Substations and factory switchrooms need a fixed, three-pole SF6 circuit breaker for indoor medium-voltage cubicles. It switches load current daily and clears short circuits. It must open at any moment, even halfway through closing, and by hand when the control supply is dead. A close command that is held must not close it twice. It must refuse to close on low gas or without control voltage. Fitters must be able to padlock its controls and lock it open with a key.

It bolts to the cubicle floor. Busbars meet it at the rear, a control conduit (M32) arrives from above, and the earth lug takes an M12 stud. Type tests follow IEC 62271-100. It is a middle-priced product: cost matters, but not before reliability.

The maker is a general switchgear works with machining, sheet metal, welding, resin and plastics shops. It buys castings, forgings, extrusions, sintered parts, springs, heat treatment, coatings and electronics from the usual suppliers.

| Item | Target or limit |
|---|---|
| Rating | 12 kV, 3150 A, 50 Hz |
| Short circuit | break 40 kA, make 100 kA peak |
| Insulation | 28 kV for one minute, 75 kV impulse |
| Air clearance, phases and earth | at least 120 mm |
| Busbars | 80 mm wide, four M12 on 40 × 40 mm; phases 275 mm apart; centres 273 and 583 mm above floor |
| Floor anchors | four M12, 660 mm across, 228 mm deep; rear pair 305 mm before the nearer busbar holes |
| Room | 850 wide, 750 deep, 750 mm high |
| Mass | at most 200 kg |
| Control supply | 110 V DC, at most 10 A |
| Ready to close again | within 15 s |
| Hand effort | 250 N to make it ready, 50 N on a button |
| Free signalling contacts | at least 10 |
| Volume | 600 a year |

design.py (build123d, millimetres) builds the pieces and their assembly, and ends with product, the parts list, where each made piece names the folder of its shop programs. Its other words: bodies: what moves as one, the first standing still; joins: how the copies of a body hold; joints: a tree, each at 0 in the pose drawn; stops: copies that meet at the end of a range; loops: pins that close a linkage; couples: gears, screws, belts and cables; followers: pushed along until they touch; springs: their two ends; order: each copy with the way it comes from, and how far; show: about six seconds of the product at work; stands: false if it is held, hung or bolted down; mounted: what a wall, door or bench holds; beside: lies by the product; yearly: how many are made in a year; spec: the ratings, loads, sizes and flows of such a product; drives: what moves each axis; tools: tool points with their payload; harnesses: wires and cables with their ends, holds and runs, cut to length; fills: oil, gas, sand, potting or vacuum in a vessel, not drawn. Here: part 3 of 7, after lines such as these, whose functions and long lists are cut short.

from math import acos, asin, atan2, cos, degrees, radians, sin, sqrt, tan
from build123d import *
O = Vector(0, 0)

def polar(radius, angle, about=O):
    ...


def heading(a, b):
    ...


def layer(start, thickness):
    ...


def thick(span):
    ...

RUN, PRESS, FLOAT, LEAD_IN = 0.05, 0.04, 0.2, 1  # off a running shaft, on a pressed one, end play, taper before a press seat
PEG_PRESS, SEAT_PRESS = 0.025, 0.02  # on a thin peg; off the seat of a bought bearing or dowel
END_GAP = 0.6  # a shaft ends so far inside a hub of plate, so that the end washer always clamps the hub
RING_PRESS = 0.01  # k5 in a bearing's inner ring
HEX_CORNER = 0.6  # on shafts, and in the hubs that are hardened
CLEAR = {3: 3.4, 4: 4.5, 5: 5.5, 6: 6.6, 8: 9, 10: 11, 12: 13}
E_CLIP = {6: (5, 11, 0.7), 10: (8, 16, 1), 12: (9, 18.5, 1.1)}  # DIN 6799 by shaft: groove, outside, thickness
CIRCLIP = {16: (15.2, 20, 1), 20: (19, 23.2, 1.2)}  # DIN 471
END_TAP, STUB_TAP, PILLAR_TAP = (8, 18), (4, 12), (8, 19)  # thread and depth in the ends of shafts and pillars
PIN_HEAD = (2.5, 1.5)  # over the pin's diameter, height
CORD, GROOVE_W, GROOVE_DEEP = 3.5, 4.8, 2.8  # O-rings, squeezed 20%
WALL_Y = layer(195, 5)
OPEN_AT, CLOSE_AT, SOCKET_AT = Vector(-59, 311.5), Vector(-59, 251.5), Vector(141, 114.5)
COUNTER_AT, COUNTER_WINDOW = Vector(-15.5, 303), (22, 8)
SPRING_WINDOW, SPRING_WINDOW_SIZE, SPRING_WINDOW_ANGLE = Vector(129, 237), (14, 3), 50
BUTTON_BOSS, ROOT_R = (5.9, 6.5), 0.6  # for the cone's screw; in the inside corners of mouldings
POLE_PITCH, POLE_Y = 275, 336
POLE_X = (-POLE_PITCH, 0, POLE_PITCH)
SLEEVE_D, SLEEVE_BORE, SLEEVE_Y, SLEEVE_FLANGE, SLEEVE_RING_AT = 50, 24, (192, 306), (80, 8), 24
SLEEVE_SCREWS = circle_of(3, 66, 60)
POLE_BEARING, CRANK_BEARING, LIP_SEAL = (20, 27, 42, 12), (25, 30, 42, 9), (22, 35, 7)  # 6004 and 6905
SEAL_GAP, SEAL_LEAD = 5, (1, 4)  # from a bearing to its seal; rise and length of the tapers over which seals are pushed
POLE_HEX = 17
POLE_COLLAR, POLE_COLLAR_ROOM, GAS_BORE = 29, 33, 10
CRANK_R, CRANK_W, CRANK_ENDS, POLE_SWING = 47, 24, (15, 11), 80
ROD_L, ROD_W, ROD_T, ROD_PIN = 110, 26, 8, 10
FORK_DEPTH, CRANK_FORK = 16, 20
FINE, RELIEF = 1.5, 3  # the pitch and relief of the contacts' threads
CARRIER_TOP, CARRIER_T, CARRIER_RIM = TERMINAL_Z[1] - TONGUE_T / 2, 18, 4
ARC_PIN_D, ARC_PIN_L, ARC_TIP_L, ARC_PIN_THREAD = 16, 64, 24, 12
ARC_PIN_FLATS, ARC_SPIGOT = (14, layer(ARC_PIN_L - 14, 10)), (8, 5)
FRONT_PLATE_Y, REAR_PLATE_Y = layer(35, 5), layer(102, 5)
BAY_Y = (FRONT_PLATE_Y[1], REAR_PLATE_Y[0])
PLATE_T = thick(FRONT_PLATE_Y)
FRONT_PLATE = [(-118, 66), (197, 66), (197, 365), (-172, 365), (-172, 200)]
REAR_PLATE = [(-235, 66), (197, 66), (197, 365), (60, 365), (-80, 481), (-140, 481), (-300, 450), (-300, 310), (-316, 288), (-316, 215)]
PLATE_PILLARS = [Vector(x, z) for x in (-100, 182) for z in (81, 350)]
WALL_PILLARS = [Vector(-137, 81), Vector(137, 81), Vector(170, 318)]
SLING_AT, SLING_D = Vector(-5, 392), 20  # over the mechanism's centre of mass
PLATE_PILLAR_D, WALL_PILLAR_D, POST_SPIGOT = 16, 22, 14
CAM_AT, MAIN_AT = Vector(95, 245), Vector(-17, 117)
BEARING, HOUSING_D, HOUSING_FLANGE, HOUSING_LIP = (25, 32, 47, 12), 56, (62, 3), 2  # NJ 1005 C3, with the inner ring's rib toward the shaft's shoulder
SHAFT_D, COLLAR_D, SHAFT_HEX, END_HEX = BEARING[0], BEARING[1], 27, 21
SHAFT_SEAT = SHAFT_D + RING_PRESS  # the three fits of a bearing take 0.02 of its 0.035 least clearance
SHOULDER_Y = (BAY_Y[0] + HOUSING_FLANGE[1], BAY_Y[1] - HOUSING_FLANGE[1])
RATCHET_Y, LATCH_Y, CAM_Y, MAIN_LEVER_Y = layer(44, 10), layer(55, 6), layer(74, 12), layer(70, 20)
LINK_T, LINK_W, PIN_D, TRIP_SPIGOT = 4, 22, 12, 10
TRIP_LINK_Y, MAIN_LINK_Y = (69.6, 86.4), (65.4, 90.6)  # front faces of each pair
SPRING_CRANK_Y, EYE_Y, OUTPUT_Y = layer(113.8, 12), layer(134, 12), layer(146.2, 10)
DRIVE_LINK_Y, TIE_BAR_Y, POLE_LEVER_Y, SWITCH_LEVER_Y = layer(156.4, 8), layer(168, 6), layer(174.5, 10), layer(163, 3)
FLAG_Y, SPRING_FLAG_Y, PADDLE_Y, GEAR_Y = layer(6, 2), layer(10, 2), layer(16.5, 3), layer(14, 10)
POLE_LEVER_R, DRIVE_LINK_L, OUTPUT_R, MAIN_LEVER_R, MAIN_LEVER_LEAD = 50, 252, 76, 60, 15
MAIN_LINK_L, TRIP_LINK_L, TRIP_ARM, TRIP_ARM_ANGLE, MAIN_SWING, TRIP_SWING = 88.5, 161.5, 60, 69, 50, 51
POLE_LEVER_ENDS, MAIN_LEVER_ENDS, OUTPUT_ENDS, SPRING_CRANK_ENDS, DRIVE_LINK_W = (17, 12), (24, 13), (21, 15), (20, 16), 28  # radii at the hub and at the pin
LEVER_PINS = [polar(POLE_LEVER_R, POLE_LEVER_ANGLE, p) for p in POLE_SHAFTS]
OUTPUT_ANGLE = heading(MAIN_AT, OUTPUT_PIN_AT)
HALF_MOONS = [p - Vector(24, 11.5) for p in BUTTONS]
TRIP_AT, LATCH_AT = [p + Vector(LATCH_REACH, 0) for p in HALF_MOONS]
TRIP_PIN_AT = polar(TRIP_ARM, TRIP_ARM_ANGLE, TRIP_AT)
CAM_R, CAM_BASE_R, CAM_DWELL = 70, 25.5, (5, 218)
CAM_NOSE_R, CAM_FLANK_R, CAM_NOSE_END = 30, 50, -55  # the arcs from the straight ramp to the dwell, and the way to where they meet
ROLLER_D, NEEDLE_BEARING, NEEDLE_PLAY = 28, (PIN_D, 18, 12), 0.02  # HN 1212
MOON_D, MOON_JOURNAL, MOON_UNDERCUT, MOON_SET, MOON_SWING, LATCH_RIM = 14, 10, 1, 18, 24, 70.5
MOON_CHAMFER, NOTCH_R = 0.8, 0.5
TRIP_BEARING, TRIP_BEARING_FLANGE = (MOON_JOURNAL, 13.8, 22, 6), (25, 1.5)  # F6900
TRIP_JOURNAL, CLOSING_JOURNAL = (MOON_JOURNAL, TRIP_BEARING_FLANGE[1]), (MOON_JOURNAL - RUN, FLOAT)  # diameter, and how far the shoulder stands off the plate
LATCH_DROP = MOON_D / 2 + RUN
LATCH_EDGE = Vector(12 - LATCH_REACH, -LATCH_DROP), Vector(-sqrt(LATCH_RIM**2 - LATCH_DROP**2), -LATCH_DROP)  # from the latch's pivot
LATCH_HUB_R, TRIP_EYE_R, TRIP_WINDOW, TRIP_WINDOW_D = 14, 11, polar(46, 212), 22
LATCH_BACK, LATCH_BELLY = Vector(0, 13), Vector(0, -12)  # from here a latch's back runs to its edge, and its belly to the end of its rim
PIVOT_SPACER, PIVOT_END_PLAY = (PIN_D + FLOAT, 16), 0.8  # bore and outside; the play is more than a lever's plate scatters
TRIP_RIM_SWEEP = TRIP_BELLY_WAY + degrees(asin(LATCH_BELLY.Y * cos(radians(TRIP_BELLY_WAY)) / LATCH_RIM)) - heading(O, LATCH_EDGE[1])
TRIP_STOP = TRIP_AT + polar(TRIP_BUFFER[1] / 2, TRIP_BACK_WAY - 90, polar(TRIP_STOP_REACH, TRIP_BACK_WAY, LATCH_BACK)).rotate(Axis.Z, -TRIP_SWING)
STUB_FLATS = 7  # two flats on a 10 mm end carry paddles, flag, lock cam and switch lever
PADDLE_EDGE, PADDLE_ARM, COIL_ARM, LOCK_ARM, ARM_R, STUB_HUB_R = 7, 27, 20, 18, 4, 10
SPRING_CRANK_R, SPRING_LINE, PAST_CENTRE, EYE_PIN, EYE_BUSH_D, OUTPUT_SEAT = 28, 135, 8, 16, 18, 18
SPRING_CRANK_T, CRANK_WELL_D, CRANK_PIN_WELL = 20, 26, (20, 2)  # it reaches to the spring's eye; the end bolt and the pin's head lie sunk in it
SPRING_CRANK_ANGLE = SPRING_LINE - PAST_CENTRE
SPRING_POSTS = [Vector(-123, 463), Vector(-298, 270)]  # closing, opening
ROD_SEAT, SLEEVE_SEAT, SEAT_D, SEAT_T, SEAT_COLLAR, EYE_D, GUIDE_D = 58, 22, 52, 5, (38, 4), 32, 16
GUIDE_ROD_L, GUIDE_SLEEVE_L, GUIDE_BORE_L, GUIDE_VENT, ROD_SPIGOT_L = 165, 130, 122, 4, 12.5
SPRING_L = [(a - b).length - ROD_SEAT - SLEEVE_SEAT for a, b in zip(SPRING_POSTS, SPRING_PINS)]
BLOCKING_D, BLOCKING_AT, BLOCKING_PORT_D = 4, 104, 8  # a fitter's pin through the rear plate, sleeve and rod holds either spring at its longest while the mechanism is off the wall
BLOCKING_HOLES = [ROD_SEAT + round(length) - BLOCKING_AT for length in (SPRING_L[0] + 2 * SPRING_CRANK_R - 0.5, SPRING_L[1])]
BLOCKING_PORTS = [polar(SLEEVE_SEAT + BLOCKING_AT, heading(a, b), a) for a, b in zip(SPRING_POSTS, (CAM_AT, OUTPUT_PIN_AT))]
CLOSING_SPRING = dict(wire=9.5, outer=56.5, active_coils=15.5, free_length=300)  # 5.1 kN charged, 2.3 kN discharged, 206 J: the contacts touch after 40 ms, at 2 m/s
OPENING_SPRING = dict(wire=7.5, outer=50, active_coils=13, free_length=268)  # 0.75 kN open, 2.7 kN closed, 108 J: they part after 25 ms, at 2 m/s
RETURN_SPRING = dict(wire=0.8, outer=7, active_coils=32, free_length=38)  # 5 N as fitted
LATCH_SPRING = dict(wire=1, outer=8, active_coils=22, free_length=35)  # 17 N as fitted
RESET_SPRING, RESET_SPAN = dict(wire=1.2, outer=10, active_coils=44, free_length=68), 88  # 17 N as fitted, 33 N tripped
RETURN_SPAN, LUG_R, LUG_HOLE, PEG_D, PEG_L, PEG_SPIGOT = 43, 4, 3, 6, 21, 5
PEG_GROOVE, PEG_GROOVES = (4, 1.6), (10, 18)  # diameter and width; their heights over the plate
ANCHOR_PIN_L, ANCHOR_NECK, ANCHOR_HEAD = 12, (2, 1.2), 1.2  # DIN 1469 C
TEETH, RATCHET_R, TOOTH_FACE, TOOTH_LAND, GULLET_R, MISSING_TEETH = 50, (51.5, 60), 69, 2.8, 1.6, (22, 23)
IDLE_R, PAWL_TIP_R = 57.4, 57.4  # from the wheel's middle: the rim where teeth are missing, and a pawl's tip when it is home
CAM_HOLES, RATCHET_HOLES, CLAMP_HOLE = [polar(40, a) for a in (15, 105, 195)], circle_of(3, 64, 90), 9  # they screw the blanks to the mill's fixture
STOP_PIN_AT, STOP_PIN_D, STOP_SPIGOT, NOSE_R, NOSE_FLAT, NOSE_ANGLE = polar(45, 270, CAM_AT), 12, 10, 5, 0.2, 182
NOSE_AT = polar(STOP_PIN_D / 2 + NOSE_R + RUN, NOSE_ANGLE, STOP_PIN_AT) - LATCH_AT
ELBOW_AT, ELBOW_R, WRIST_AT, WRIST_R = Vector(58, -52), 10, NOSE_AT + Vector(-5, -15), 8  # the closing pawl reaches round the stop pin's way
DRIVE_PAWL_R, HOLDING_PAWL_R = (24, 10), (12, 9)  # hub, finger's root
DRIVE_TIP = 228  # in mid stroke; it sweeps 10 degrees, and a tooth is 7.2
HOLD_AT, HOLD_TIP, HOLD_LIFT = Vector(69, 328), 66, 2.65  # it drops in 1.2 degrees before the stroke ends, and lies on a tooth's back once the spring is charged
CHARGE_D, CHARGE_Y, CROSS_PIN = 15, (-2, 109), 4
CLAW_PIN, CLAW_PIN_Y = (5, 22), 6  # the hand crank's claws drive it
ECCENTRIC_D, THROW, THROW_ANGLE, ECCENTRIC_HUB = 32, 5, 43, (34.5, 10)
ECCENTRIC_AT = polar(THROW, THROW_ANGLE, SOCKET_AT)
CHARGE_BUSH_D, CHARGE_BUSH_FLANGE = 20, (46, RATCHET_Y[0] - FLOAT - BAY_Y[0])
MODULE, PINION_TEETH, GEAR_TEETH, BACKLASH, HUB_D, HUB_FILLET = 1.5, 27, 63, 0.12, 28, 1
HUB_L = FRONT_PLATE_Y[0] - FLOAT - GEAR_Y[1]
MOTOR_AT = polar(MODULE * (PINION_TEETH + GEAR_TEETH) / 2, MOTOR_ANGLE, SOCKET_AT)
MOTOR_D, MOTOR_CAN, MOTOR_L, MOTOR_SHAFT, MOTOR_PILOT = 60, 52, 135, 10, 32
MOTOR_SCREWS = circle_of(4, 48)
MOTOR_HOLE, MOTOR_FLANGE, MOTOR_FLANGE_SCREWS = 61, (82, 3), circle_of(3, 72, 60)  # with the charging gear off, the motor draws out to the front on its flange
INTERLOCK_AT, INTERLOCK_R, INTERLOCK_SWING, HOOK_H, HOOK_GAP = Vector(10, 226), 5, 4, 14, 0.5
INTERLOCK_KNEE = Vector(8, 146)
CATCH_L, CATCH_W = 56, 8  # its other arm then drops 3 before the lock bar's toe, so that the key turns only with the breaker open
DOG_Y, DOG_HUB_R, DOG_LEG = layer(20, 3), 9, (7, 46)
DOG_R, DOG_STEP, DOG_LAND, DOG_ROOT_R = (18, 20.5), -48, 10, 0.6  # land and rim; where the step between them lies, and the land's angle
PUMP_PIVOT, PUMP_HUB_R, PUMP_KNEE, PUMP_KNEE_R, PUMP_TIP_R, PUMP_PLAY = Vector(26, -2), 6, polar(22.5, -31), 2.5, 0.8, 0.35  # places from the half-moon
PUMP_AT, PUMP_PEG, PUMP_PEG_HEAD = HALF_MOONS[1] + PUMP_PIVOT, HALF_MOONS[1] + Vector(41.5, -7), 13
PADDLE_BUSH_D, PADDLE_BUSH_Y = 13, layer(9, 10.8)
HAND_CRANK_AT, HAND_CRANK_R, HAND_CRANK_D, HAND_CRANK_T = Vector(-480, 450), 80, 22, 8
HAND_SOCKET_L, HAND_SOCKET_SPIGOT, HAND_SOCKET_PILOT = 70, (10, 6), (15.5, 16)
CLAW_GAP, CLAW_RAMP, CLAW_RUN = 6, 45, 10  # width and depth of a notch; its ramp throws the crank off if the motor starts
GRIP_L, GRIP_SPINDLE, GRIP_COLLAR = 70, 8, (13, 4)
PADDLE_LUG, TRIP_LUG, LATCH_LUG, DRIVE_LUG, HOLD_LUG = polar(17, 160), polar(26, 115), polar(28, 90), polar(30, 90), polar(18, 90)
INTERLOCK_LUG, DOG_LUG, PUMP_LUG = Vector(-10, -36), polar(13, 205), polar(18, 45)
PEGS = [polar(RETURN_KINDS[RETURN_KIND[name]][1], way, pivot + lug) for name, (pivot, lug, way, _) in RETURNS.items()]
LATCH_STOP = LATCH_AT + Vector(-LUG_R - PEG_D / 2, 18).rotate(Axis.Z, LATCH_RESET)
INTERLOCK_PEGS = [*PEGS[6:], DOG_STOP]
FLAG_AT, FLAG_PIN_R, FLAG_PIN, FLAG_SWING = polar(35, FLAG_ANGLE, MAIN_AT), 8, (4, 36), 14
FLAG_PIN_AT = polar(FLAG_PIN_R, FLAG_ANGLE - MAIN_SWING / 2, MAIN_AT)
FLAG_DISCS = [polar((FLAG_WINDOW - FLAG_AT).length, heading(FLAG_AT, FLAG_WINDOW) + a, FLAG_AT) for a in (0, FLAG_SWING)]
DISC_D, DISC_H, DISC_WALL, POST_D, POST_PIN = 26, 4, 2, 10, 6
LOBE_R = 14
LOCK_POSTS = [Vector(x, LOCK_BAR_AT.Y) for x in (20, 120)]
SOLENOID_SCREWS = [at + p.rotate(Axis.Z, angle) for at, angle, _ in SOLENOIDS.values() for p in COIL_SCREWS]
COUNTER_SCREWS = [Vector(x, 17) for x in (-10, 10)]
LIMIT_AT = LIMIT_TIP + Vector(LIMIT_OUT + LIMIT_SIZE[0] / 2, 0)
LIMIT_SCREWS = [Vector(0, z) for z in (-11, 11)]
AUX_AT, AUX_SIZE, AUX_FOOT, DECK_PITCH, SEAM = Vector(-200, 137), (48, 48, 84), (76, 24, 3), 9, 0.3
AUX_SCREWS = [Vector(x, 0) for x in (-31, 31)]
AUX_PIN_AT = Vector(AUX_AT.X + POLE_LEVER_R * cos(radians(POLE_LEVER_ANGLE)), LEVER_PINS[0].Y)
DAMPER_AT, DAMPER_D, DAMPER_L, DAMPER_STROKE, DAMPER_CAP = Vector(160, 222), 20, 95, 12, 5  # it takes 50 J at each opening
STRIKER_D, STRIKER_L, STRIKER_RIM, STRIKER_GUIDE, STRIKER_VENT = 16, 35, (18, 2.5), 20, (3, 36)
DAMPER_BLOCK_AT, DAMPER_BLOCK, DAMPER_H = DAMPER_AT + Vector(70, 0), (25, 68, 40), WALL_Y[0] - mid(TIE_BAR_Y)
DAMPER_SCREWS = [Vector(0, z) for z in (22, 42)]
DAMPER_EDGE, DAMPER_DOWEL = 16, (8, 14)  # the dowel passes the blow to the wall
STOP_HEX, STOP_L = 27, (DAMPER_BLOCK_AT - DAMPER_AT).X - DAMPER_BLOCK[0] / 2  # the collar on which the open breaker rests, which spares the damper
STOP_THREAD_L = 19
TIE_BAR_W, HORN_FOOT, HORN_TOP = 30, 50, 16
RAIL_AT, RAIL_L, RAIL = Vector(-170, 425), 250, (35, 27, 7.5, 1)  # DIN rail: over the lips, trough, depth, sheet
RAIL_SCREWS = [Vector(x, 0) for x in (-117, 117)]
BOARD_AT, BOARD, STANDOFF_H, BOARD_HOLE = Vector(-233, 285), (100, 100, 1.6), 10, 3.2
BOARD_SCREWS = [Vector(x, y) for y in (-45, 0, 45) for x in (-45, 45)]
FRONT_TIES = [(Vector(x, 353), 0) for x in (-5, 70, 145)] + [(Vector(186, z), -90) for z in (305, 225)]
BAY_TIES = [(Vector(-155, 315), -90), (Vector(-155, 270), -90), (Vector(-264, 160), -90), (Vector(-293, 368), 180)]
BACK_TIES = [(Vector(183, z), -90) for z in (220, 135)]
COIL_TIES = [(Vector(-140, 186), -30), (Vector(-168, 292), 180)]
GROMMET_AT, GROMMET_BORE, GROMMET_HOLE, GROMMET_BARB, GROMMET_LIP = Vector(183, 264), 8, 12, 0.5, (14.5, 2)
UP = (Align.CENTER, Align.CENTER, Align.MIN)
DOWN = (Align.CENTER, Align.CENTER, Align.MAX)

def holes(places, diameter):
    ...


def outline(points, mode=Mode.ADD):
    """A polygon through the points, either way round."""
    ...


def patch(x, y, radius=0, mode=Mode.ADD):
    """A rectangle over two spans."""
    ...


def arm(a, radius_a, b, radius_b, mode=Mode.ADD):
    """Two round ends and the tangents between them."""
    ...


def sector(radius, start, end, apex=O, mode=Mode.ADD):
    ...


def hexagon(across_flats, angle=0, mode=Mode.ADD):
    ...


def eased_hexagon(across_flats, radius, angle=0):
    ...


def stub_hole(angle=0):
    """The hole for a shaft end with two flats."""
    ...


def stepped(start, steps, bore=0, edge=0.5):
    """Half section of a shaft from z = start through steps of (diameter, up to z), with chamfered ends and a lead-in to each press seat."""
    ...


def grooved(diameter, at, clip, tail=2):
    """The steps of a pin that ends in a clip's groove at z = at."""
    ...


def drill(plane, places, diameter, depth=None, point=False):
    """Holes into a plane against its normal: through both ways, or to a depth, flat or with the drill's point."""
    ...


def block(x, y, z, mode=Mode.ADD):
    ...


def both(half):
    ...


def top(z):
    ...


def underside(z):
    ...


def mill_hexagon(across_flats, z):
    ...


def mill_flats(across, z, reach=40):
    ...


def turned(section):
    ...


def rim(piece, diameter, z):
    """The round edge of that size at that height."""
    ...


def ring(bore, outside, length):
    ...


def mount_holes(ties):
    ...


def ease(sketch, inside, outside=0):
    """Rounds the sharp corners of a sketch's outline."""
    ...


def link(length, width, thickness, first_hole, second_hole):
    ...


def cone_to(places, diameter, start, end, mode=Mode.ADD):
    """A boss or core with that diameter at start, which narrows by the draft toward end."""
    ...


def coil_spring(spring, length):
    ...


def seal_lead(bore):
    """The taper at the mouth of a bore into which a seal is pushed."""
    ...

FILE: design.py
def make_arcing_pin():
    with BuildPart() as piece:
        revolve(stepped(-ARC_SPIGOT[1], [(ARC_SPIGOT[0] - 2 * RUN, 0), (ARC_PIN_D, ARC_PIN_L), (ARC_PIN_THREAD - 2.4, ARC_PIN_L + RELIEF + 1),
                                         (ARC_PIN_THREAD, ARC_PIN_L + CARRIER_T - 1)]), Axis.Z)
        mill_flats(*ARC_PIN_FLATS)
    return piece.part


def make_arcing_tip():
    with BuildPart() as piece:
        Cylinder(ARC_PIN_D / 2, ARC_TIP_L, align=DOWN)
        fillet(piece.edges().group_by(Axis.Z)[0], 5)
        drill(Plane.XY, [O], ARC_SPIGOT[0], ARC_SPIGOT[1] + 0.5)
    return piece.part


def make_tie_rod():
    return link(ROD_L, ROD_W, ROD_T, ROD_PIN, ROD_PIN)


def headed_pin(diameter, grip, pressed=0, play=RUN):
    """z = 0 is under its head; the first length may be a press fit."""
    seat = [(diameter + PRESS, pressed)] if pressed else []
    return turned(stepped(-PIN_HEAD[1], [(diameter + PIN_HEAD[0], 0), *seat, *grooved(diameter - play, grip + FLOAT, E_CLIP[diameter])]))


def make_rod_pin():
    return headed_pin(ROD_PIN, CRANK_W)


def make_inner_crank():
    with BuildPart() as piece:
        with BuildSketch():
            arm(O, CRANK_ENDS[0], Vector(CRANK_R, 0), CRANK_ENDS[1])
            hexagon(POLE_HEX, mode=Mode.SUBTRACT)
            holes([(CRANK_R, 0)], ROD_PIN)
        extrude(amount=CRANK_W / 2, both=True)
        block((CRANK_FORK, 2 * CRANK_R), both(CRANK_R), both(ROD_T / 2 + FLOAT), Mode.SUBTRACT)
        drill(Plane.XZ.offset(CRANK_R), [O], 6, CRANK_R)
    return piece.part


def make_pole_shaft():
    """It grows toward the crank, so that only the taper and the hardened track pass the seals' lips, and no bearing rubs the track. z = 0 is the front of the seal sleeve."""
    journal, clip, length = POLE_BEARING[0], CIRCLIP[20], thick(SLEEVE_Y)
    start, seat, crank = POLE_LEVER_Y[0] + END_GAP - SLEEVE_Y[0], POLE_LEVER_Y[1] - SLEEVE_Y[0], POLE_Y - CRANK_W / 2 - SLEEVE_Y[0]
    with BuildPart() as piece:
        revolve(stepped(start, [(journal - RUN, -clip[2] - RUN), (clip[0], 0), (journal + RING_PRESS, POLE_BEARING[3] + SEAL_LEAD[1]), (LIP_SEAL[0], length - CRANK_BEARING[3]),
                                (CRANK_BEARING[0] + RING_PRESS, length), (POLE_COLLAR, crank), (journal, crank + CRANK_W)]), Axis.Z)
        with Locations(top(POLE_BEARING[3])):
            Cone((journal + RING_PRESS) / 2, LIP_SEAL[0] / 2, SEAL_LEAD[1], align=UP)
        mill_hexagon(POLE_HEX, (start, seat))
        mill_hexagon(POLE_HEX, layer(crank, CRANK_W))
        drill(underside(start), [O], *END_TAP, point=True)
    return piece.part


def make_seal_sleeve():
    """Two bearings with two lip seals between them."""
    length, body = thick(SLEEVE_Y), SLEEVE_D - FLOAT
    with BuildPart() as piece:
        revolve(stepped(0, [SLEEVE_FLANGE, (body, SLEEVE_RING_AT), (SLEEVE_D - 2 * GROOVE_DEEP, SLEEVE_RING_AT + GROOVE_W), (body, length)], SLEEVE_BORE, 1), Axis.Z)
        for end, (_, _, outside, width) in ((underside(0), POLE_BEARING), (top(length), CRANK_BEARING)):
            drill(end, [O], outside - SEAT_PRESS, width)
            drill(end, [O], LIP_SEAL[1], width + SEAL_GAP + LIP_SEAL[2])
            with Locations(end.offset(-width)):
                seal_lead(LIP_SEAL[1])
        drill(Plane.XY, SLEEVE_SCREWS, CLEAR[6])
    return piece.part


def lever(length, hub_r, end_r, thickness, across_flats, hole, hex_angle=0):
    with BuildPart() as piece:
        with BuildSketch():
            arm(O, hub_r, Vector(length, 0), end_r)
            hexagon(across_flats, hex_angle, Mode.SUBTRACT)
            holes([(length, 0)], hole)
        extrude(amount=thickness)
    return piece.part


def make_pole_lever():
    return lever(POLE_LEVER_R, *POLE_LEVER_ENDS, thick(POLE_LEVER_Y), POLE_HEX, PIN_D, 90)


def make_lever_pin():
    return headed_pin(PIN_D, POLE_LEVER_Y[1] - TIE_BAR_Y[0], thick(POLE_LEVER_Y))


def make_drive_pin():
    return headed_pin(PIN_D, POLE_LEVER_Y[1] - DRIVE_LINK_Y[0], thick(POLE_LEVER_Y))


def make_tie_bar():
    """Joins the three pole levers; its horn meets the damper's striker and rests on the stop collar. The origin is the middle hole."""
    horn = DAMPER_AT - LEVER_PINS[1]
    with BuildPart() as piece:
        with BuildSketch():
            SlotCenterToCenter(2 * POLE_PITCH, TIE_BAR_W)
            outline([(horn.X - HORN_FOOT, 0), (horn.X, 0), (horn.X, horn.Y + HORN_TOP), (horn.X - HORN_TOP, horn.Y + HORN_TOP)])
            holes([(x, 0) for x in POLE_X], PIN_D)
            holes([AUX_PIN_AT - LEVER_PINS[1]], POST_PIN - SEAT_PRESS)
        extrude(amount=thick(TIE_BAR_Y))
    return piece.part


def make_damper_block():
    """z = 0 lies on the rear wall, y = 0 is level with the damper."""
    width, height, depth = DAMPER_BLOCK
    with BuildPart() as piece:
        block(both(width / 2), layer(-DAMPER_EDGE, height), (0, depth))
        drill(Plane.YZ, [(0, DAMPER_H)], DAMPER_D)
        drill(underside(0), [-p for p in DAMPER_SCREWS], 8, 20, point=True)
        drill(underside(0), [O], DAMPER_DOWEL[0] - SEAT_PRESS, DAMPER_DOWEL[1] - thick(WALL_Y) + 1, point=True)
    return piece.part


def make_stop_collar():
    """Screws onto the damper, and guides the striker. z = 0 is its face."""
    with BuildPart() as piece:
        with BuildSketch():
            hexagon(STOP_HEX)
            holes([O], STRIKER_D)
        extrude(amount=STOP_L)
        drill(top(STOP_L), [O], DAMPER_D - FINE, STOP_L - STRIKER_GUIDE)
        drill(top(STOP_L), [O], DAMPER_D, STOP_THREAD_L)
        drill(Plane.XZ, [(0, STRIKER_VENT[1])], STRIKER_VENT[0])
    return piece.part


def make_damper_striker():
    """Its rim keeps it in the collar. z = 0 is its face."""
    return turned(stepped(0, [(STRIKER_D - RUN, STRIKER_L - STRIKER_RIM[1]), (STRIKER_RIM[0], STRIKER_L)]))


# ---------------------------------------------------------------- mechanism: plates and shafts
def shared_holes():
    """The holes that both mechanism plates have in line."""
    holes([CAM_AT, MAIN_AT], HOUSING_D)
    holes([SOCKET_AT], CHARGE_BUSH_D)
    holes([HALF_MOONS[0]], TRIP_BEARING[2] - SEAT_PRESS)
    holes([HALF_MOONS[1], TRIP_AT, LATCH_AT, HOLD_AT], MOON_JOURNAL)
    holes(PLATE_PILLARS, CLEAR[8])
    holes([MOTOR_AT], MOTOR_HOLE)
    holes([GROMMET_AT], GROMMET_HOLE)

def make_front_plate():
    with BuildPart() as piece:
        with BuildSketch() as blank:
            outline(FRONT_PLATE)
            fillet(blank.vertices(), 8)
            shared_holes()
            holes([TRIP_STOP], CLEAR[8])
            holes([*PEGS[:5], LATCH_STOP, *INTERLOCK_PEGS, PUMP_PEG], PEG_SPIGOT)
            holes([*LOCK_POSTS, INTERLOCK_AT, FLAG_AT], POST_PIN)
            mount_holes(FRONT_TIES + COIL_TIES)
            holes(SOLENOID_SCREWS + [MOTOR_AT + p for p in MOTOR_FLANGE_SCREWS], 4)
            holes([COUNTER_AT + p for p in COUNTER_SCREWS] + [LIMIT_AT + p for p in LIMIT_SCREWS], 3)
        extrude(amount=PLATE_T)
    return piece.part


def make_rear_plate():
    with BuildPart() as piece:
        with BuildSketch() as blank:
            outline(REAR_PLATE)
            fillet(blank.vertices(), 8)
            shared_holes()
            holes(BLOCKING_PORTS, BLOCKING_PORT_D)
            holes(WALL_PILLARS, CLEAR[8])
            holes([SLING_AT], SLING_D)
            holes(SPRING_POSTS, POST_SPIGOT)
            holes([TRIP_STOP], MOON_JOURNAL)
            holes([PEGS[5]], PEG_SPIGOT)
            mount_holes(BAY_TIES + BACK_TIES)
            holes([AUX_AT], MOON_JOURNAL + 2)
            holes([AUX_AT + p for p in AUX_SCREWS] + [RAIL_AT + p for p in RAIL_SCREWS], 4)
            holes([BOARD_AT + p for p in BOARD_SCREWS], 3)
        extrude(amount=PLATE_T)
    return piece.part


def pillar(steps, start=0):
    with BuildPart() as piece:
        revolve(stepped(start, steps), Axis.Z)
        for end in (underside(start), top(steps[-1][1])):
            drill(end, [O], *PILLAR_TAP, point=True)
    return piece.part


def make_plate_pillar():
    return pillar([(PLATE_PILLAR_D, thick(BAY_Y))])


def make_buffer_pillar():
    """Carries the trip buffer. It is bolted at the front, z = 0; its spigot ends inside the rear plate, behind which the closing spring swings."""
    with BuildPart() as piece:
        revolve(stepped(0, [(PLATE_PILLAR_D, thick(BAY_Y)), (MOON_JOURNAL - RUN, thick(BAY_Y) + PLATE_T - FLOAT)]), Axis.Z)
        drill(underside(0), [O], *PILLAR_TAP, point=True)
    return piece.part


def make_wall_pillar():
    return pillar([(WALL_PILLAR_D, WALL_Y[0] - REAR_PLATE_Y[1])])


def make_spring_post():
    """A pillar that carries a spring guide's eye. z = 0 is the back of the rear plate."""
    journal, clip = EYE_PIN - RUN, CIRCLIP[EYE_PIN]
    eye = [y - REAR_PLATE_Y[1] for y in (EYE_Y[0] - FLOAT, EYE_Y[1] + FLOAT)]
    return pillar([(POST_SPIGOT - RUN, 0), (journal, eye[0] - clip[2] - RUN), (clip[0], eye[0]), (journal, eye[1]), (WALL_PILLAR_D, WALL_Y[0] - REAR_PLATE_Y[1])], 0.5 - PLATE_T)


def make_bearing_housing():
    """z = 0 is its flange's face, toward the other plate; the outer ring lies deeper than the inner, for end play."""
    with BuildPart() as piece:
        revolve(stepped(0, [HOUSING_FLANGE, (HOUSING_D + SEAT_PRESS, HOUSING_FLANGE[1] + PLATE_T), (HOUSING_D - 1, BEARING[3] + HOUSING_LIP)], BEARING[2] - 6), Axis.Z)
        drill(underside(0), [O], BEARING[2] - RING_PRESS, BEARING[3] + FLOAT)
    return piece.part


def make_cam_shaft():
    """z is the product's y."""
    start, end = SPRING_FLAG_Y[0] + FLOAT, SPRING_CRANK_Y[1] - FLOAT
    with BuildPart() as piece:
        revolve(stepped(start, [(MOON_JOURNAL, SHOULDER_Y[0] - BEARING[3]), (SHAFT_SEAT, RATCHET_Y[0]), (COLLAR_D, CAM_Y[1]), (SHAFT_SEAT, end)]), Axis.Z)
        mill_flats(STUB_FLATS, SPRING_FLAG_Y)
        mill_hexagon(SHAFT_HEX, RATCHET_Y)
        mill_hexagon(SHAFT_HEX, CAM_Y)
        mill_hexagon(END_HEX, SPRING_CRANK_Y)
        drill(underside(start), [O], *STUB_TAP, point=True)
        drill(top(end), [O], *END_TAP, point=True)
    return piece.part


def make_main_shaft():
    """z is the product's y."""
    start, end = SHOULDER_Y[0] - BEARING[3], OUTPUT_Y[1] - END_GAP
    with BuildPart() as piece:
        revolve(stepped(start, [(SHAFT_SEAT, SHOULDER_Y[0]), (COLLAR_D, MAIN_LEVER_Y[1]), (SHAFT_SEAT, end)]), Axis.Z)
        mill_hexagon(SHAFT_HEX, MAIN_LEVER_Y)
        mill_hexagon(END_HEX, OUTPUT_Y)
        drill(underside(start), [polar(FLAG_PIN_R, heading(MAIN_AT, FLAG_PIN_AT) - OUTPUT_ANGLE)], FLAG_PIN[0] - SEAT_PRESS, 12, point=True)
        drill(top(end), [O], *END_TAP, point=True)
    return piece.part


def make_ratchet_spacer():
    return ring(SHAFT_D + 0.1, COLLAR_D, RATCHET_Y[0] - SHOULDER_Y[0])


def make_cam_spacer():
    return ring(SHAFT_D + 0.1, COLLAR_D, SHOULDER_Y[1] - CAM_Y[1])


def make_lever_spacer():
    return ring(SHAFT_D + 0.1, COLLAR_D, SHOULDER_Y[1] - MAIN_LEVER_Y[1])


# ---------------------------------------------------------------- mechanism: cam, toggle and latches
def make_closing_cam():
    """A base circle for the run-up, a straight ramp while the spring is strong, and two arcs that ease the contacts into the dwell."""
    flank = polar(CAM_R - CAM_FLANK_R, CAM_DWELL[0])
    nose = polar(CAM_FLANK_R - CAM_NOSE_R, CAM_NOSE_END, flank)
    with BuildPart() as piece:
        with BuildSketch() as profile:
            sector(CAM_R, *CAM_DWELL)
            arm(O, CAM_BASE_R, nose, CAM_NOSE_R)
            with Locations(flank):
                sector(CAM_FLANK_R, CAM_NOSE_END, CAM_DWELL[0])
            fillet(profile.vertices().sort_by_distance(polar(CAM_BASE_R, CAM_DWELL[1]))[0], 6)
            fillet(profile.vertices().sort_by_distance(polar(CAM_R, CAM_DWELL[1]))[0], 2)
            add(eased_hexagon(SHAFT_HEX, HEX_CORNER, SPRING_CRANK_ANGLE), mode=Mode.SUBTRACT)
            holes(CAM_HOLES, CLAMP_HOLE)
        extrude(amount=thick(CAM_Y))
    return piece.part


def make_roller():
    return turned(stepped(0, [(ROLLER_D, thick(CAM_Y))], NEEDLE_BEARING[1] - SEAT_PRESS))


def make_main_lever():
    return lever(MAIN_LEVER_R, *MAIN_LEVER_ENDS, thick(MAIN_LEVER_Y), SHAFT_HEX, PIN_D, -MAIN_LEVER_LEAD)


def make_main_link():
    return link(MAIN_LINK_L, LINK_W, LINK_T, PIN_D, PIN_D)


def make_trip_link():
    return link(TRIP_LINK_L, LINK_W, LINK_T, TRIP_SPIGOT, PIN_D)


def make_toggle_pin():
    return headed_pin(PIN_D, thick(MAIN_LINK_Y) + LINK_T, play=NEEDLE_PLAY)


def make_trip_pin():
    """Pressed into both trip links, which its shoulders keep apart."""
    return turned(stepped(0, [(TRIP_SPIGOT + PRESS, LINK_T), (PIN_D - RUN, thick(TRIP_LINK_Y)), (TRIP_SPIGOT + PRESS, thick(TRIP_LINK_Y) + LINK_T)], edge=0.3))


def latch_tail(sweep):
    """The edge that bears on a half-moon, and the rim that then runs through its notch."""
    tip = heading(O, LATCH_EDGE[1])
    sector(LATCH_RIM, tip, tip + sweep, Vector(0, -LATCH_DROP))
    outline([LATCH_BACK, LATCH_EDGE[0], polar(LATCH_RIM, tip + sweep), LATCH_BELLY])


def spring_lug(place):
    arm(O, LUG_R, place, LUG_R)
    holes([place], LUG_HOLE)


def make_trip_lever():
    with BuildPart() as piece:
        with BuildSketch() as blank:
            arm(O, LATCH_HUB_R, TRIP_PIN_AT - TRIP_AT, TRIP_EYE_R)
            latch_tail(TRIP_RIM_SWEEP)
            spring_lug(TRIP_LUG)
            ease(blank, 1.5)
            holes([O, TRIP_PIN_AT - TRIP_AT], PIN_D)
            holes([TRIP_WINDOW], TRIP_WINDOW_D)
        extrude(amount=thick(CAM_Y))
    return piece.part


def make_closing_pawl():
    """Its nose stops the pin on the ratchet wheel, just past the spring's dead centre."""
    with BuildPart() as piece:
        with BuildSketch() as blank:
            arm(O, LATCH_HUB_R, ELBOW_AT, ELBOW_R)
            arm(ELBOW_AT, ELBOW_R, WRIST_AT, WRIST_R)
            arm(WRIST_AT, WRIST_R, NOSE_AT, NOSE_R + NOSE_FLAT)
            latch_tail(9)
            spring_lug(LATCH_LUG)
            ease(blank, 2)
            with Locations(Location(polar(-NOSE_R - 1, NOSE_ANGLE, NOSE_AT), NOSE_ANGLE)):
                Rectangle(2, 2 * NOSE_R, mode=Mode.SUBTRACT)
            holes([O], PIN_D)
        extrude(amount=thick(LATCH_Y))
    return piece.part


def make_pivot():
    """Stands between the plates. It is plain, for the blows that it takes; a spacer on each side locates its lever. z is the product's y."""
    spigot = MOON_JOURNAL - RUN
    return turned(stepped(FRONT_PLATE_Y[0], [(spigot, BAY_Y[0]), (PIN_D - RUN, BAY_Y[1]), (spigot, REAR_PLATE_Y[1])]))


def pivot_spacer(start, end):
    return ring(*PIVOT_SPACER, end - start - PIVOT_END_PLAY / 2)


def make_front_trip_spacer():
    return pivot_spacer(BAY_Y[0], CAM_Y[0])


def make_rear_trip_spacer():
    return pivot_spacer(CAM_Y[1], BAY_Y[1])


def make_front_latch_spacer():
    return pivot_spacer(BAY_Y[0], LATCH_Y[0])


def make_rear_latch_spacer():
    return pivot_spacer(LATCH_Y[1], BAY_Y[1])


def make_front_pawl_spacer():
    return pivot_spacer(BAY_Y[0], RATCHET_Y[0])


def make_rear_pawl_spacer():
    return pivot_spacer(RATCHET_Y[1], BAY_Y[1])


def half_moon(start, nose, flats, latch, journal, shoulder):
    """Release shaft with a notch for its latch; nose: the steps before its front journal. z is the product's y."""
    front, rear = BAY_Y[0] + shoulder, BAY_Y[1] - shoulder
    with BuildPart() as piece:
        revolve(stepped(start, [*nose, (journal, front), (MOON_D, rear), (journal, REAR_PLATE_Y[1] + 1)]), Axis.Z)
        chamfer(rim(piece, MOON_D, front) + rim(piece, MOON_D, rear), MOON_CHAMFER)
        mill_flats(STUB_FLATS, (start, flats[1]))
        with BuildSketch(Plane.XZ):
            patch((-MOON_UNDERCUT, MOON_D), (latch[0] - 1, latch[1] + 1), NOTCH_R)
        extrude(amount=MOON_D, both=True, mode=Mode.SUBTRACT)
    return piece.part


def make_half_moon():
    start = PADDLE_Y[0] + FLOAT
    with BuildPart() as piece:
        add(half_moon(start, [], PADDLE_Y, CAM_Y, *TRIP_JOURNAL))
        drill(underside(start), [O], *STUB_TAP, point=True)
    return piece.part


def moon_nose():
    """The steps on which the closing paddle runs, behind a clip."""
    (groove, _, clip), nose, seat = E_CLIP[POST_PIN], POST_PIN - RUN, PADDLE_BUSH_Y[0] - FLOAT
    return [(nose, seat - clip - RUN), (groove, seat), (nose, DOG_Y[0])]


def make_closing_half_moon():
    nose = moon_nose()
    return half_moon(nose[0][1] - 2, nose, DOG_Y, LATCH_Y, *CLOSING_JOURNAL)


def paddle_arms():
    """For the button's cone (right), the coil (up), and the lock bar or the interlock (down)."""
    Circle(STUB_HUB_R)
    patch((0, PADDLE_ARM), (PADDLE_EDGE - 2 * ARM_R, PADDLE_EDGE), 1.5)
    arm(Vector(0, -LOCK_ARM), ARM_R, Vector(0, COIL_ARM + ARM_R), ARM_R)
    spring_lug(PADDLE_LUG)


def make_paddle():
    with BuildPart() as piece:
        with BuildSketch():
            paddle_arms()
            add(stub_hole(MOON_SET), mode=Mode.SUBTRACT)
        extrude(amount=thick(PADDLE_Y))
    return piece.part


def make_closing_paddle():
    with BuildPart() as piece:
        with BuildSketch():
            paddle_arms()
            arm(O, PUMP_HUB_R, PUMP_PIVOT, PUMP_HUB_R + 1)
            holes([O], MOON_JOURNAL)
            holes([PUMP_PIVOT], POST_PIN)
        extrude(amount=thick(PADDLE_Y))
    return piece.part


def make_paddle_bush():
    """Long enough to bear the button's push without cocking. z is the product's y."""
    return turned(stepped(PADDLE_BUSH_Y[0], [(PADDLE_BUSH_D, PADDLE_Y[0]), (MOON_JOURNAL + PRESS, PADDLE_BUSH_Y[1])], POST_PIN, 0.3))


def make_closing_dog():
    """Its step takes the anti-pumping pawl; its leg rests on a peg, and is barred by the locking magnet."""
    (land, crest), (width, reach) = DOG_R, DOG_LEG
    with BuildPart() as piece:
        with BuildSketch() as blank:
            Circle(DOG_HUB_R)
            patch(both(width / 2), (-reach, 0))
            sector(crest, -90, DOG_STEP)
            sector(land, -90, DOG_STEP + DOG_LAND)
            spring_lug(DOG_LUG)
            ease(blank, DOG_ROOT_R)
            add(stub_hole(MOON_SET), mode=Mode.SUBTRACT)
        extrude(amount=thick(DOG_Y))
    return piece.part


def make_anti_pumping_pawl():
    """The pin in its tail carries the spring, and runs onto the tripping peg."""
    tip = polar(PUMP_TIP_R + PUMP_PLAY, DOG_STEP + 90, polar(DOG_R[0] + PUMP_TIP_R, DOG_STEP)) - PUMP_PIVOT
    knee = PUMP_KNEE - PUMP_PIVOT
    with BuildPart() as piece:
        with BuildSketch() as blank:
            arm(O, PUMP_HUB_R, knee, PUMP_KNEE_R)
            arm(knee, PUMP_KNEE_R, tip, PUMP_TIP_R)
            spring_lug(PUMP_LUG)
            ease(blank, 1.5)
            holes([O], POST_PIN)
        extrude(amount=thick(DOG_Y))
    return piece.part


def make_pawl_pin():
    return headed_pin(POST_PIN, DOG_Y[1] - PADDLE_Y[0], thick(PADDLE_Y))


def make_closing_interlock():
    """Its toe follows the pin in the main shaft; as the breaker closes, its hook rises behind the closing paddle, and its catch bars the lock."""
    r = INTERLOCK_R
    hook = HALF_MOONS[1] - INTERLOCK_AT - Vector(ARM_R + HOOK_GAP + r, LOCK_ARM + ARM_R + HOOK_GAP + HOOK_H)
    knee, toe = INTERLOCK_KNEE - INTERLOCK_AT, FLAG_PIN_AT - INTERLOCK_AT + Vector(FLAG_PIN[0] / 2 + r, 0)
    ankle = toe + Vector(0, 8)
    with BuildPart() as piece:
        with BuildSketch() as blank:
            arm(O, 9, hook, r)
            patch(layer(hook.X - r, 2 * r), layer(hook.Y, HOOK_H))
            patch((0, CATCH_L), both(CATCH_W / 2))
            arm(O, 9, knee, r)
            arm(knee, r, ankle, r)
            arm(ankle, r, toe - Vector(0, 3), r)
            arm(Vector(0, INTERLOCK_LUG.Y), LUG_R, INTERLOCK_LUG, LUG_R)
            ease(blank, 1.5, 0.5)
            holes([INTERLOCK_LUG], LUG_HOLE)
            holes([O], POST_PIN)
        extrude(amount=thick(PADDLE_Y))
    return piece.part


def hook_reach(spring):
    """How far the wire lies behind the lever's pin, and behind the peg."""
    return [(neck[0] + spring["wire"]) / 2 for neck in (ANCHOR_NECK, PEG_GROOVE)]


def hooked_spring(spring, span):
    """z = 0 is the wire at the crown of one hook."""
    wire, length = spring["wire"], span + sum(hook_reach(spring))
    r = (spring["outer"] - wire) / 2
    with BuildPart() as piece:
        revolve(stepped(2 * r - wire / 2, [(2 * r + wire, length - 2 * r + wire / 2)], 2 * r - wire, 0), Axis.Z)
        for crown, inward in ((0, r), (length, -r)):
            with BuildLine(Plane.XZ):
                Line((-r, crown + 2 * inward), (-r, crown + inward))
                ThreePointArc((-r, crown + inward), (0, crown), (r, crown + inward))
            with BuildSketch(top(crown + 2 * inward)):
                with Locations((-r, 0)):
                    Circle((wire - RUN) / 2)
            sweep()
    return piece.part


def make_return_spring():
    return hooked_spring(RETURN_SPRING, RETURN_SPAN)


def make_latch_spring():
    return hooked_spring(LATCH_SPRING, RETURN_SPAN)


def make_reset_spring():
    return hooked_spring(RESET_SPRING, RESET_SPAN)


def make_spring_peg():
    """z = 0 is the plate's face; a groove for a hook in either layer."""
    grooves = [step for z in PEG_GROOVES for step in ((PEG_D, z - PEG_GROOVE[1] / 2), (PEG_GROOVE[0], z + PEG_GROOVE[1] / 2))]
    return turned(stepped(-PLATE_T, [(PEG_SPIGOT + PEG_PRESS, 0), *grooves, (PEG_D, PEG_L)], edge=0.3))


def make_tripping_peg():
    """z = 0 is the plate's face. Its head lies in the paddles' layer, in the way of the anti-pumping pawl's pin."""
    neck, end = [FRONT_PLATE_Y[0] - y for y in PADDLE_Y[::-1]]
    return turned(stepped(-PLATE_T, [(PEG_SPIGOT + PEG_PRESS, 0), (PEG_D, neck), (PUMP_PEG_HEAD, end)], edge=0.3))


# ---------------------------------------------------------------- mechanism: springs and output
def make_spring_crank():
    """z = 0 is its back."""
    with BuildPart() as piece:
        add(lever(SPRING_CRANK_R, *SPRING_CRANK_ENDS, SPRING_CRANK_T, END_HEX, EYE_PIN))
        drill(underside(0), [O], CRANK_WELL_D, SPRING_CRANK_T - thick(SPRING_CRANK_Y))
        drill(top(SPRING_CRANK_T), [(SPRING_CRANK_R, 0)], *CRANK_PIN_WELL)
    return piece.part


def make_crank_pin():
    """Pressed in from the crank's front, z = 0; its head keeps it from working out."""
    well, sunk = CRANK_PIN_WELL
    return turned(stepped(0, [(well - 1, sunk), (EYE_PIN + PRESS, SPRING_CRANK_T), *grooved(EYE_PIN - RUN, EYE_Y[1] + FLOAT - SPRING_CRANK_Y[0], CIRCLIP[EYE_PIN])]))


def make_output_crank():
    return lever(OUTPUT_R, *OUTPUT_ENDS, thick(OUTPUT_Y), END_HEX, OUTPUT_SEAT)


def make_output_pin():
    """Carries the opening spring before the crank and the drive link behind it. z is the product's y."""
    journal, clip, first = EYE_PIN - RUN, CIRCLIP[EYE_PIN], EYE_Y[0] - FLOAT
    with BuildPart() as piece:
        revolve(stepped(first - clip[2] - 2, [(journal, first - clip[2] - RUN), (clip[0], first), (journal, OUTPUT_Y[0]), (OUTPUT_SEAT + PRESS, OUTPUT_Y[1]),
                                              *grooved(journal, DRIVE_LINK_Y[1] + FLOAT, clip, 1.5)]), Axis.Z)
        chamfer([edge for z in OUTPUT_Y for edge in rim(piece, OUTPUT_SEAT + PRESS, z)], 0.5)
    return piece.part


def make_drive_link():
    return link(DRIVE_LINK_L, DRIVE_LINK_W, thick(DRIVE_LINK_Y), EYE_PIN, PIN_D)


def spring_guide(eye, seat, steps, blocking, bore_depth=0):
    """An eye at z = 0, a collar for the spring seat, and the guiding length."""
    collar = seat - SEAT_T - SEAT_COLLAR[1]
    with BuildPart() as piece:
        revolve(stepped(-EYE_D / 2, [(EYE_D, collar), (SEAT_COLLAR[0], seat - SEAT_T), *steps], edge=1.5), Axis.Z)
        mill_flats(thick(EYE_Y), (-EYE_D, collar))
        drill(Plane.XZ, [O], eye)
        drill(Plane.XZ, [(0, z) for z in blocking], BLOCKING_D)
        if bore_depth:
            drill(top(steps[-1][1]), [O], GUIDE_D, bore_depth, point=True)
            drill(Plane.XZ, [(0, steps[-1][1] - bore_depth + GUIDE_VENT)], GUIDE_VENT)
    return piece.part


def make_guide_rod():
    return spring_guide(EYE_BUSH_D, ROD_SEAT, [(EYE_D, ROD_SEAT + ROD_SPIGOT_L), (GUIDE_D - 2 * RUN, ROD_SEAT + GUIDE_ROD_L)], BLOCKING_HOLES)


def make_guide_sleeve():
    return spring_guide(EYE_PIN, SLEEVE_SEAT, [(EYE_D, SLEEVE_SEAT + GUIDE_SLEEVE_L)], [SLEEVE_SEAT + BLOCKING_AT], GUIDE_BORE_L)


def make_spring_seat():
    return ring(EYE_D + 0.3, SEAT_D, SEAT_T)


def make_closing_spring():
    return coil_spring(CLOSING_SPRING, SPRING_L[0])


def make_opening_spring():
    return coil_spring(OPENING_SPRING, SPRING_L[1])


# ---------------------------------------------------------------- mechanism: charging drive
def make_ratchet_wheel():
    """Two teeth are left out, where the drive pawl idles once the spring is charged."""
    root, tip = RATCHET_R
    tooth, gap = ((tip, -TOOTH_LAND), (tip, 0), (root, 0)), ((IDLE_R, 0),)
    with BuildPart() as piece:
        with BuildSketch() as wheel:
            outline([polar(r, TOOTH_FACE + 360 * k / TEETH + a) for k in range(TEETH) for r, a in (gap if k in MISSING_TEETH else tooth)])
            fillet([v for v in wheel.vertices() if Vector(v).length < root + 0.1], GULLET_R)
            add(eased_hexagon(SHAFT_HEX, HEX_CORNER, SPRING_CRANK_ANGLE), mode=Mode.SUBTRACT)
            holes([STOP_PIN_AT - CAM_AT], STOP_SPIGOT)
            holes(RATCHET_HOLES, CLAMP_HOLE)
        extrude(amount=thick(RATCHET_Y))
    return piece.part


def make_stop_pin():
    return turned(stepped(0, [(STOP_SPIGOT + PRESS, thick(RATCHET_Y)), (STOP_PIN_D, LATCH_Y[1] + 0.5 - RATCHET_Y[0])]))


def pawl_head(pivot_at, tip_angle, lift=0):
    """Tip, land, heel and back of a pawl that lies in the wheel's teeth, or is lifted out of them by an angle."""
    low, high = PAWL_TIP_R, RATCHET_R[1]
    return [(polar(r, tip_angle + a, CAM_AT) - pivot_at).rotate(Axis.Z, lift) for r, a in ((low, 0), (low, 1.2), (high + 2, 6), (high + 13, 0))]


def pawl_finger(head, root):
    tip, land, heel, back = head
    outline([tip, back, polar(root, heading(O, tip) + 90), polar(root, heading(O, tip) - 90), heel, land])


def make_drive_pawl():
    with BuildPart() as piece:
        with BuildSketch() as blank:
            Circle(DRIVE_PAWL_R[0])
            pawl_finger(pawl_head(ECCENTRIC_AT, DRIVE_TIP), DRIVE_PAWL_R[1])
            spring_lug(DRIVE_LUG)
            ease(blank, 2)
            holes([O], ECCENTRIC_D)
        extrude(amount=thick(RATCHET_Y))
    return piece.part


def make_holding_pawl():
    with BuildPart() as piece:
        with BuildSketch() as blank:
            Circle(HOLDING_PAWL_R[0])
            pawl_finger(pawl_head(HOLD_AT, HOLD_TIP, HOLD_LIFT), HOLDING_PAWL_R[1])
            spring_lug(HOLD_LUG)
            ease(blank, 2)
            holes([O], PIN_D)
        extrude(amount=thick(RATCHET_Y))
    return piece.part


ECCENTRIC_PIN_Y, GEAR_PIN_Y = RATCHET_Y[1] + FLOAT + ECCENTRIC_HUB[1] / 2, GEAR_Y[1] + HUB_L / 2


def make_charging_shaft():
    """Its nose guides the hand crank. z is the product's y."""
    with BuildPart() as piece:
        revolve(stepped(CHARGE_Y[0], [(CHARGE_D - RUN, CHARGE_Y[1])]), Axis.Z)
        drill(Plane.XZ, [(0, CLAW_PIN_Y)], CLAW_PIN[0])
        drill(Plane.XZ, [(0, GEAR_PIN_Y), (0, ECCENTRIC_PIN_Y)], CROSS_PIN)
    return piece.part


def make_eccentric():
    track = thick(RATCHET_Y) + 2 * FLOAT
    with BuildPart() as piece:
        revolve(stepped(0, [(ECCENTRIC_D - 2 * RUN, track), (ECCENTRIC_HUB[0], track + ECCENTRIC_HUB[1])]), Axis.Z)
        drill(Plane.XY, [(-THROW, 0)], CHARGE_D)
        drill(Plane.XZ, [(-THROW, track + ECCENTRIC_HUB[1] / 2)], CROSS_PIN)
    return piece.part


def make_charging_bush():
    return turned(stepped(-CHARGE_BUSH_FLANGE[1], [(CHARGE_BUSH_FLANGE[0], 0), (CHARGE_BUSH_D + PRESS, PLATE_T)], CHARGE_D))


def spur_gear(teeth, bore):
    """Involute teeth of 20 degrees from z = 0, the hub below them with its cross pin along y."""
    pitch_r = MODULE * teeth / 2
    base_r, root_r, tip_r = pitch_r * cos(radians(20)), pitch_r - 1.25 * MODULE, pitch_r + MODULE

    def half_tooth(r):
        roll = [tan(a) - a for a in (radians(20), acos(min(base_r / r, 1)))]
        return 90 / teeth + degrees(roll[0] - roll[1] - BACKLASH / 2 / pitch_r)

    start_r = max(base_r, root_r)
    radii = [start_r + (tip_r - start_r) * k / 4 for k in range(5)]
    edges = []
    for k in range(teeth):
        a = 360 * k / teeth
        for side in (-1, 1):
            edges.append(Edge.make_spline([polar(r, a + side * half_tooth(r)) for r in radii]))
            if start_r > root_r:
                edges.append(Edge.make_line(*[polar(r, a + side * half_tooth(r)) for r in (root_r, start_r)]))
        edges.append(Edge.make_three_point_arc(*[polar(tip_r, a + s * half_tooth(tip_r)) for s in (-1, 0, 1)]))
        edges.append(Edge.make_three_point_arc(*[polar(root_r, a + b) for b in (half_tooth(root_r), 180 / teeth, 360 / teeth - half_tooth(root_r))]))
    with BuildPart() as piece:
        with BuildSketch():
            add(Face(Wire(edges)))
        extrude(amount=thick(GEAR_Y), dir=(0, 0, 1))
        Cylinder(HUB_D / 2, HUB_L, align=DOWN)
        fillet(rim(piece, HUB_D, 0), HUB_FILLET)
        drill(Plane.XY, [O], bore)
        drill(Plane.XZ, [(0, -HUB_L / 2)], CROSS_PIN)
    return piece.part


def make_charging_gear():
    return spur_gear(GEAR_TEETH, CHARGE_D)


def make_motor_pinion():
    return spur_gear(PINION_TEETH, MOTOR_SHAFT)


def make_motor_flange():
    """Its spigot centres it in the front plate; z = 0 lies on the motor."""
    with BuildPart() as piece:
        revolve(stepped(0, [(MOTOR_HOLE - RUN, PLATE_T), (MOTOR_FLANGE[0], PLATE_T + MOTOR_FLANGE[1])], MOTOR_PILOT), Axis.Z)
        drill(Plane.XY, MOTOR_SCREWS, CLEAR[5])
        drill(Plane.XY, MOTOR_FLANGE_SCREWS, CLEAR[4])
    return piece.part

def make_hand_crank_socket():
    """Two claws drive the charging shaft's pin clockwise only. z = 0 is its shoulder on the arm."""
    root = Vector(0, HAND_SOCKET_L - CLAW_GAP / 2)
    with BuildPart() as piece:
        revolve(stepped(-HAND_SOCKET_SPIGOT[1], [(HAND_SOCKET_SPIGOT[0] - FLOAT, 0), (HAND_CRANK_D, HAND_SOCKET_L)], edge=1), Axis.Z)
        drill(top(HAND_SOCKET_L), [O], *HAND_SOCKET_PILOT, point=True)
        with BuildSketch(Plane.YZ):
            for angle in (90, CLAW_RAMP):
                arm(root, CLAW_GAP / 2, polar(CLAW_RUN, angle, root), CLAW_GAP / 2)
        notch = extrude(amount=HAND_CRANK_D, mode=Mode.PRIVATE)
        with PolarLocations(0, 2):
            add(notch, mode=Mode.SUBTRACT)
    return piece.part


def make_hand_crank_arm():
    return link(HAND_CRANK_R, HAND_CRANK_D, HAND_CRANK_T, HAND_SOCKET_SPIGOT[0], GRIP_SPINDLE)


# ---------------------------------------------------------------- indicators, lock bar and electrics
def make_position_flag():
    """Its slot rides on a pin in the end of the main shaft."""
    pin, green, red = [p - FLAG_AT for p in (FLAG_PIN_AT, *FLAG_DISCS)]
    way = heading(O, pin)
    with BuildPart() as piece:
        with BuildSketch():
            arm(O, 8, polar(2, way, pin), 7)
            arm(O, 8, (green + red) / 2, 6)
            arm(green, DISC_D / 2, red, DISC_D / 2)
            arm(polar(-3, way, pin), FLAG_PIN[0] / 2 + 0.1, polar(2, way, pin), FLAG_PIN[0] / 2 + 0.1, Mode.SUBTRACT)
            holes([O], POST_PIN + 0.2)
        extrude(amount=thick(FLAG_Y))
    return piece.part


def make_flag_disc():
    with BuildPart() as piece:
        cone_to([O], DISC_D, 0, DISC_H)
        cone_to([O], DISC_D - 2 * DISC_WALL, 0, DISC_H - DISC_WALL, Mode.SUBTRACT)
        fillet(piece.edges().filter_by(GeomType.CIRCLE).group_by(Axis.Z)[1], ROOT_R)
    return piece.part


def make_spring_flag():
    """Stands behind its window, and on the limit switch, when the spring is charged."""
    with BuildPart() as piece:
        with BuildSketch():
            arm(O, 22, SPRING_WINDOW - CAM_AT, LOBE_R)
            add(stub_hole(SPRING_CRANK_ANGLE), mode=Mode.SUBTRACT)
        extrude(amount=thick(SPRING_FLAG_Y))
    return piece.part


def post(span):
    """Pressed into the front plate, whose face is z = 0."""
    shoulder = FRONT_PLATE_Y[0] - span[1]
    return turned(stepped(-PLATE_T, [(POST_PIN + PRESS, 0), (POST_D, shoulder - RUN), *grooved(POST_PIN - RUN, shoulder + thick(span) + FLOAT, E_CLIP[POST_PIN], 1.5)], edge=0.3))


def make_flag_post():
    return post(FLAG_Y)


def make_bar_post():
    return post(PADDLE_Y)
